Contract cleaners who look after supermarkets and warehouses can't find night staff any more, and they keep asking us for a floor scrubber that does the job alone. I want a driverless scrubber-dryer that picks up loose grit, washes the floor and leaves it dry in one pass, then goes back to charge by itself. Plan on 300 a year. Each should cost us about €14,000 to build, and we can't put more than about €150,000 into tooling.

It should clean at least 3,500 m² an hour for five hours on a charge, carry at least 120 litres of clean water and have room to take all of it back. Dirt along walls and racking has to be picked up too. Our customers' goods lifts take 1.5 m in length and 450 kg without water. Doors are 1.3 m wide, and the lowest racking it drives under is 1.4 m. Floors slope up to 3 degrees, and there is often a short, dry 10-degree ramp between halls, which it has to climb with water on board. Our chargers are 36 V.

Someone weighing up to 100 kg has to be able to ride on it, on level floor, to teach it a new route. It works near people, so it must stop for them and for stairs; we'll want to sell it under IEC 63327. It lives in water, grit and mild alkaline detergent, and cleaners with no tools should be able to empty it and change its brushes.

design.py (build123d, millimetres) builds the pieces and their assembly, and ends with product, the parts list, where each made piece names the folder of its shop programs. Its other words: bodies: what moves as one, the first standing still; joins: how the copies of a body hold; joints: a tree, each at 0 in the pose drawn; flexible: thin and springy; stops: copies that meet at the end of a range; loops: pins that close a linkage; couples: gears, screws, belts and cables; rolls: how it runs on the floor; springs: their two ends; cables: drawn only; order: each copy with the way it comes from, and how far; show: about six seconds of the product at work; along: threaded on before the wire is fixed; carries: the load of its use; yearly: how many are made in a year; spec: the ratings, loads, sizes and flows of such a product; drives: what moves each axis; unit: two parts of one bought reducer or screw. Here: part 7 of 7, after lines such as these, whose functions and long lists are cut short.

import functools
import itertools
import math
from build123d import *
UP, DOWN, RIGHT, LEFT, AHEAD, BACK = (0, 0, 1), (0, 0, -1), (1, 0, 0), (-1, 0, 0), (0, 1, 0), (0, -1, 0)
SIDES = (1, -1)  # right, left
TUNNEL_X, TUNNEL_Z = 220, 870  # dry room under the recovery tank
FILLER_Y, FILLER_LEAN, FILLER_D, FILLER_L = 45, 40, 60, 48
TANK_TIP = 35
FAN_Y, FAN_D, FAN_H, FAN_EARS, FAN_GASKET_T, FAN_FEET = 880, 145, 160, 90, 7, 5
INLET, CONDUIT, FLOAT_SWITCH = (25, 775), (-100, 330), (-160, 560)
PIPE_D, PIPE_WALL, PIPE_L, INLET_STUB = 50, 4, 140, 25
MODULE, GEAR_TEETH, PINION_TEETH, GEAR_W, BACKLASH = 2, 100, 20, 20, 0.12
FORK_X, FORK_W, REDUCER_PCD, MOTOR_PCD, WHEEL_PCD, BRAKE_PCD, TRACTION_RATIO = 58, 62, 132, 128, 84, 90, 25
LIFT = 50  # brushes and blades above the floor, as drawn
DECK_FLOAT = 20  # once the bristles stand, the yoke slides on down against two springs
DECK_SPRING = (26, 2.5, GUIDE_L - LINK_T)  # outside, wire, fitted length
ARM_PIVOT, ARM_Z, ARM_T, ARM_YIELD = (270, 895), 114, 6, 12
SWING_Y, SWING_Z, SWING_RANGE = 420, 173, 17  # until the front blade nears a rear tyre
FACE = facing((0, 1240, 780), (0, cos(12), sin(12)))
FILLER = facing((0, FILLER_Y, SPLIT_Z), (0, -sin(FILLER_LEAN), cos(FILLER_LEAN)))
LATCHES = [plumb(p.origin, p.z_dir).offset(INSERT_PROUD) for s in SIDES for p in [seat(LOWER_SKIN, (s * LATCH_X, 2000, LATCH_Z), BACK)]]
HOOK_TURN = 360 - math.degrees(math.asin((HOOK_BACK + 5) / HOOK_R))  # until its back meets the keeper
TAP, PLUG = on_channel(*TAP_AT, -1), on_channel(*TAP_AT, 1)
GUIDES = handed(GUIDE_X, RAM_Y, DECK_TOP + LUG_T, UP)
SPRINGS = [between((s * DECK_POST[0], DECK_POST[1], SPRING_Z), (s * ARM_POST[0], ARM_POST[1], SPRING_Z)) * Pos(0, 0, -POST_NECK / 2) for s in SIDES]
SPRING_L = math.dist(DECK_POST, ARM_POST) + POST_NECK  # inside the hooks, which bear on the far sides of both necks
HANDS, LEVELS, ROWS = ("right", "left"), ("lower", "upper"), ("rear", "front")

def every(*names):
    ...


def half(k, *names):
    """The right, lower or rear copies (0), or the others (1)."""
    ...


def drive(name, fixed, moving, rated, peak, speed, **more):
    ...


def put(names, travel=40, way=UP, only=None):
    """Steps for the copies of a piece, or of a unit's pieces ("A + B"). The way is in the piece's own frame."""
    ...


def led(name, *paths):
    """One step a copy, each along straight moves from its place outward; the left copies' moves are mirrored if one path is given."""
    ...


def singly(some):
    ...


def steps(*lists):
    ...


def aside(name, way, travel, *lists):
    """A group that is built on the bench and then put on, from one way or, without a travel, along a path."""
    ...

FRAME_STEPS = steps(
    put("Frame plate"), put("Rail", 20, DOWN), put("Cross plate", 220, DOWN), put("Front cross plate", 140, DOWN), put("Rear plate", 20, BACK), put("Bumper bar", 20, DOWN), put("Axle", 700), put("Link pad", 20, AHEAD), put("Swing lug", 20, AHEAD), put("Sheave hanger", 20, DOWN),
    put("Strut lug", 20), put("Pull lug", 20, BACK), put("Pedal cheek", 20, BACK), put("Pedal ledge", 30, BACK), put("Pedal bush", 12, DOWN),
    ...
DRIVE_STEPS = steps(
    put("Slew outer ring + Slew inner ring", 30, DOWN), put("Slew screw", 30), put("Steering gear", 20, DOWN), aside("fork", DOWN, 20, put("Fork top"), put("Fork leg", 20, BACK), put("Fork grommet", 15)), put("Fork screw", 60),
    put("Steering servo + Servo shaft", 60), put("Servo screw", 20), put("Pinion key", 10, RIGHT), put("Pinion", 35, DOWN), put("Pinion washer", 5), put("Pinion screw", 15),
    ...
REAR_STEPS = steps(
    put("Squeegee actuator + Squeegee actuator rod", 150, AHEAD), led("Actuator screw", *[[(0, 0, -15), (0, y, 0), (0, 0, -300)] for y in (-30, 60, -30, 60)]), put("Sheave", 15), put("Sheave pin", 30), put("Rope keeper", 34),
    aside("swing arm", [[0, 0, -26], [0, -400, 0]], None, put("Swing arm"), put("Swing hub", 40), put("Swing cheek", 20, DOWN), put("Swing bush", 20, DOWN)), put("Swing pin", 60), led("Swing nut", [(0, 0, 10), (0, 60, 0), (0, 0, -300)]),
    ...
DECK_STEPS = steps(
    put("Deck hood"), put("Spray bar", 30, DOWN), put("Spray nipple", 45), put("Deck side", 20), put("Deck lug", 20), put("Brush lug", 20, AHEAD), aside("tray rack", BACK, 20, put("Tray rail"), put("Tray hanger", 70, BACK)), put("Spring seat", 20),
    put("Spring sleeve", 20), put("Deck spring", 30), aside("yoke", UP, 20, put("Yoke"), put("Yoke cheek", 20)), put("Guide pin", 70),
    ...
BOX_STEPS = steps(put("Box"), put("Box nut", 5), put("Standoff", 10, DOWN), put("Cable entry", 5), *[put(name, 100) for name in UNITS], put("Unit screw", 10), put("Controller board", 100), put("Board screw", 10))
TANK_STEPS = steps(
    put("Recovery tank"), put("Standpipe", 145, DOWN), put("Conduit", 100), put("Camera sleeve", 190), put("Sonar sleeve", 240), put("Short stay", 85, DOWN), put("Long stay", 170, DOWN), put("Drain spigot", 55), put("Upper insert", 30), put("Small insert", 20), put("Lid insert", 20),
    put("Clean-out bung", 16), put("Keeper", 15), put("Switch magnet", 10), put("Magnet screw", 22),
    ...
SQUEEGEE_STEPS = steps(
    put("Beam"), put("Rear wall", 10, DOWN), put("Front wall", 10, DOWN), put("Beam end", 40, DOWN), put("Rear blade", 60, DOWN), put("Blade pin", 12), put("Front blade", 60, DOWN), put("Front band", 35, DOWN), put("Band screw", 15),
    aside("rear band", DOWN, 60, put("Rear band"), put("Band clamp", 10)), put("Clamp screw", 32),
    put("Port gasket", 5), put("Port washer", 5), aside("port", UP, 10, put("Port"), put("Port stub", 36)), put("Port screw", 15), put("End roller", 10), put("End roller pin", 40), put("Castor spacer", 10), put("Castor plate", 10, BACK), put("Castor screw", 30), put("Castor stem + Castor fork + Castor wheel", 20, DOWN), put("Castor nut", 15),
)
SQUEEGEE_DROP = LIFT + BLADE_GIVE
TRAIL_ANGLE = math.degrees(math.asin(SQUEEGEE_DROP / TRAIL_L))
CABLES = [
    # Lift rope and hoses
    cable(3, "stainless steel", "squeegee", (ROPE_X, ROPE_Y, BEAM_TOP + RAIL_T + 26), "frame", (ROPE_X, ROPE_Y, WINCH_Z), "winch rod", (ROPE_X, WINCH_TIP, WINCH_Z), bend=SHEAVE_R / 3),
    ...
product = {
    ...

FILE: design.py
    "couples": [
        {"follows": "pinion", "drive": "steering", "ratio": -GEAR_TEETH / PINION_TEETH, "between": every("Pinion", "Steering gear")},
        {"follows": "traction rotor", "drive": "traction", "ratio": TRACTION_RATIO, "between": every("Reducer sun", "Reducer output"), "unit": True},
        *[{"follows": f"{row} roller rotor", "drive": f"{row} roller", "between": half(k, "Motor pulley", "Roller pulley"), "belt": f"Belt-{k + 1}"} for k, row in enumerate(ROWS)],
        {"follows": "squeegee", "drive": "squeegee lift", "ratio": -TRAIL_ANGLE / SQUEEGEE_DROP, "cable": True},
    ],
    "stops": [
        *[{"joint": "squeegee swing", "at": s * SWING_RANGE, "between": every("Swing arm", "Cross plate")} for s in SIDES],
        *[{"joint": f"{hand} brush arm", "at": angle, "between": [f"Brush arm-{k + 1}", "Deck hood-1"]} for k, hand in enumerate(HANDS) for angle in (0, ARM_YIELD)],
        {"joint": "pedal", "at": 0, "between": ["Pedal-1", "Pedal buffer-1"]},
        {"joint": "pedal", "at": 90, "between": half(0, "Knuckle", "Pedal ledge")},
        {"joint": "tank", "at": 0, "between": ["Recovery tank-1", "Rest pad-2"]},
        {"joint": "tank", "at": TANK_TIP, "between": half(0, "Strut tube", "Strut rod")},
        *[{"joint": f"{hand} hook", "at": angle, "between": half(k, "Tank hook", "Keeper")} for k, hand in enumerate(HANDS) for angle in (0, HOOK_TURN)],
        {"joint": "deck float", "at": 0, "between": ["Yoke-1", "Guide pin-1"]},
        {"joint": "deck float", "at": DECK_FLOAT, "between": ["Yoke-1", "Spring sleeve-1"]},
    ],
    "springs": [
        *[{"copy": f"Arm spring-{k + 1}", "from": ["deck", list(SPRINGS[k].position)], "to": [f"{hand} brush arm", list((SPRINGS[k] * Pos(0, 0, SPRING_L)).position)]} for k, hand in enumerate(HANDS)],
        *[{"copy": f"Deck spring-{k + 1}", "from": ["deck", list(at.position)], "to": ["yoke", list((at * Pos(0, 0, DECK_SPRING[2])).position)]} for k, at in enumerate(GUIDES)],
    ],

    "rolls": {"along": list(AHEAD), "wheels": [["traction", "Drive tyre-1"], *[[f"{hand} rear wheel", f"Rear tyre-{k + 1}"] for k, hand in enumerate(HANDS)]], "driven_by": "traction"},
    "drives": [
        drive("traction", "Traction motor-1", "Traction rotor-1", 60, 150, 690, brake=True),
        drive("steering", "Steering servo-1", "Servo shaft-1", 80, 200, 120),
        drive("deck lift", "Deck actuator-1", "Deck actuator rod-1", 1500, 1800, 15, brake=True),
        drive("squeegee lift", "Squeegee actuator-1", "Squeegee actuator rod-1", 500, 600, 15, brake=True),
        *[drive(f"{row} roller", *half(k, "Roller motor", "Roller rotor"), 6.4, 15, 4800) for k, row in enumerate(ROWS)],
        *[drive(f"{hand} side brush", *half(k, "Brush gearmotor", "Gearmotor shaft"), 5, 12, 720) for k, hand in enumerate(HANDS)],
        drive("fan", "Fan-1", "Fan rotor-1", 0.3, 0.6, 96000),
    ],
    "cables": CABLES,
    "order": steps(
        FRAME_STEPS, DRIVE_STEPS, REAR_STEPS,
        aside("clean tank", UP, 480, put("Clean tank"), put("Filler neck", 20), put("Lower insert", 30), put("Switch insert", 20), put("Tank switch", 10), put("Switch screw", 22), put("Rest pad", 16), put("Clean level switch", 70), put("Drain plug", 16), put("Filler cap", 20), put("Lower leaf right", 20, BACK), put("Lower leaf left", 20, BACK), put("Lower leaf washer", 15), put("Lower leaf screw", 25)),
        put("Tank screw", 30), put("Water tap", 16),
        aside("deck", DOWN, 250, DECK_STEPS), led("Link pin", [(-45, 0, 0), (0, 0, -260)]),
        aside("deck actuator", UP, 280, put("Portal"), put("Portal cheek", 20, UP), put("Deck actuator + Deck actuator rod", 40), put("Portal pin", 55), put("Portal washer", 15), put("Portal nut", 15)), put("Portal screw", 22), put("Yoke pin", 55),
        *[led(name, [(15, 0, 0), (0, 105, 0), (0, 0, -260)]) for name in ("Yoke washer", "Yoke nut")],
        put("Silencer", 90), put("Silencer screw", 15), put("Battery + Battery plug", 280), put("Battery screw", 15), put("Damper", 12), aside("electronics", UP, 30, BOX_STEPS), put("Box screw", 12), put("Box lid", 30), put("Lid screw", 10),
        put("Strut tube + Strut rod", 20, AHEAD), put("Lower strut pin", 25), aside("recovery tank", UP, 300, TANK_STEPS), put("Hinge pin", 105), put("Hinge washer", 15), put("Hinge nut", 15), led("Upper strut pin", [(-25, 0, 0), (0, 800, 0)]), led("Strut nut", [(7, 0, 0), (0, 800, 0)]),
        aside("front face", tuple(FACE.z_dir), 30, put("Front face"), put("Front sonar", 15)), put("Face washer", 5), put("Face screw", 15), led("Tank hook", *[[tuple(p.x_dir * -25), tuple(p.z_dir * 30)] for p in LATCHES]), put("Hook washer", 10), put("Hook pin", 26),
        aside("squeegee", DOWN, 60, SQUEEGEE_STEPS), put("Squeegee knob", 16),
        singly(put("Skirt bracket", 50)), led("Bracket screw", *[[(0, 0, -18), (0, y, 0), (s * 120, 0, 0)] for s, y in ((1, -30), (1, -30), (-1, -30), (-1, -30), (1, 30), (-1, 30))]), singly(put("Nose screw", 18)), put("Side door", 20, RIGHT), aside("apron", AHEAD, 60, put("Apron"), put("Bumper", 30, AHEAD), put("Toe edge", 30, AHEAD)), put("Door screw", 10),
        put("Tray", 810, RIGHT), put("Tray knob", 15),
    ),
    "show": [
        {"move": {"deck lift": LIFT, "squeegee lift": LIFT}, "seconds": 1},
        {"move": {"deck lift": LIFT + DECK_FLOAT / 2, "deck float": DECK_FLOAT / 2}, "seconds": 0.3},
        {"move": {"traction": 320, "rear roller": 2160, "front roller": 2160, "right side brush": 720, "left side brush": 720, "fan": 3600}, "seconds": 2.2, "steady": True},
        {"move": {"steering": 60, "squeegee swing": -10, "rear roller": 3240, "front roller": 3240, "right side brush": 1080, "left side brush": 1080}, "seconds": 1},
        {"move": {"steering": 0, "squeegee swing": 0, "rear roller": 4320, "front roller": 4320, "right side brush": 1440, "left side brush": 1440}, "seconds": 0.8},
        {"move": {"deck lift": 0, "deck float": 0, "squeegee lift": 0}, "seconds": 0.8},
    ],
    "carries": [{"on": ["Frame plate-1"], "newtons": 3100}],  # both tanks full: 140 and 170 litres
    "spec": {
        "size": [1340, None, None],
        "grams": 401000,
        "volts": 36,
        "run_hours": 5,
        "loads": [{"joint": "pedal", "newtons": 1000}],  # a rider
        "flows": [
            {"of": "water", "bar": 0.05, "in": list(FILLER.offset(FILLER_L - 6).origin), "out": list(TAP.offset(38).origin), "bore": 8},  # from the filler to the tap
            {"of": "air", "bar": 0.16, "in": [INLET[0], INLET[1] - 56, TUNNEL_Z - INLET_STUB - 35], "out": [0, FAN_Y, TUNNEL_Z + 4], "bore": 20},  # from the suction hose to the fan
        ],
    },
}
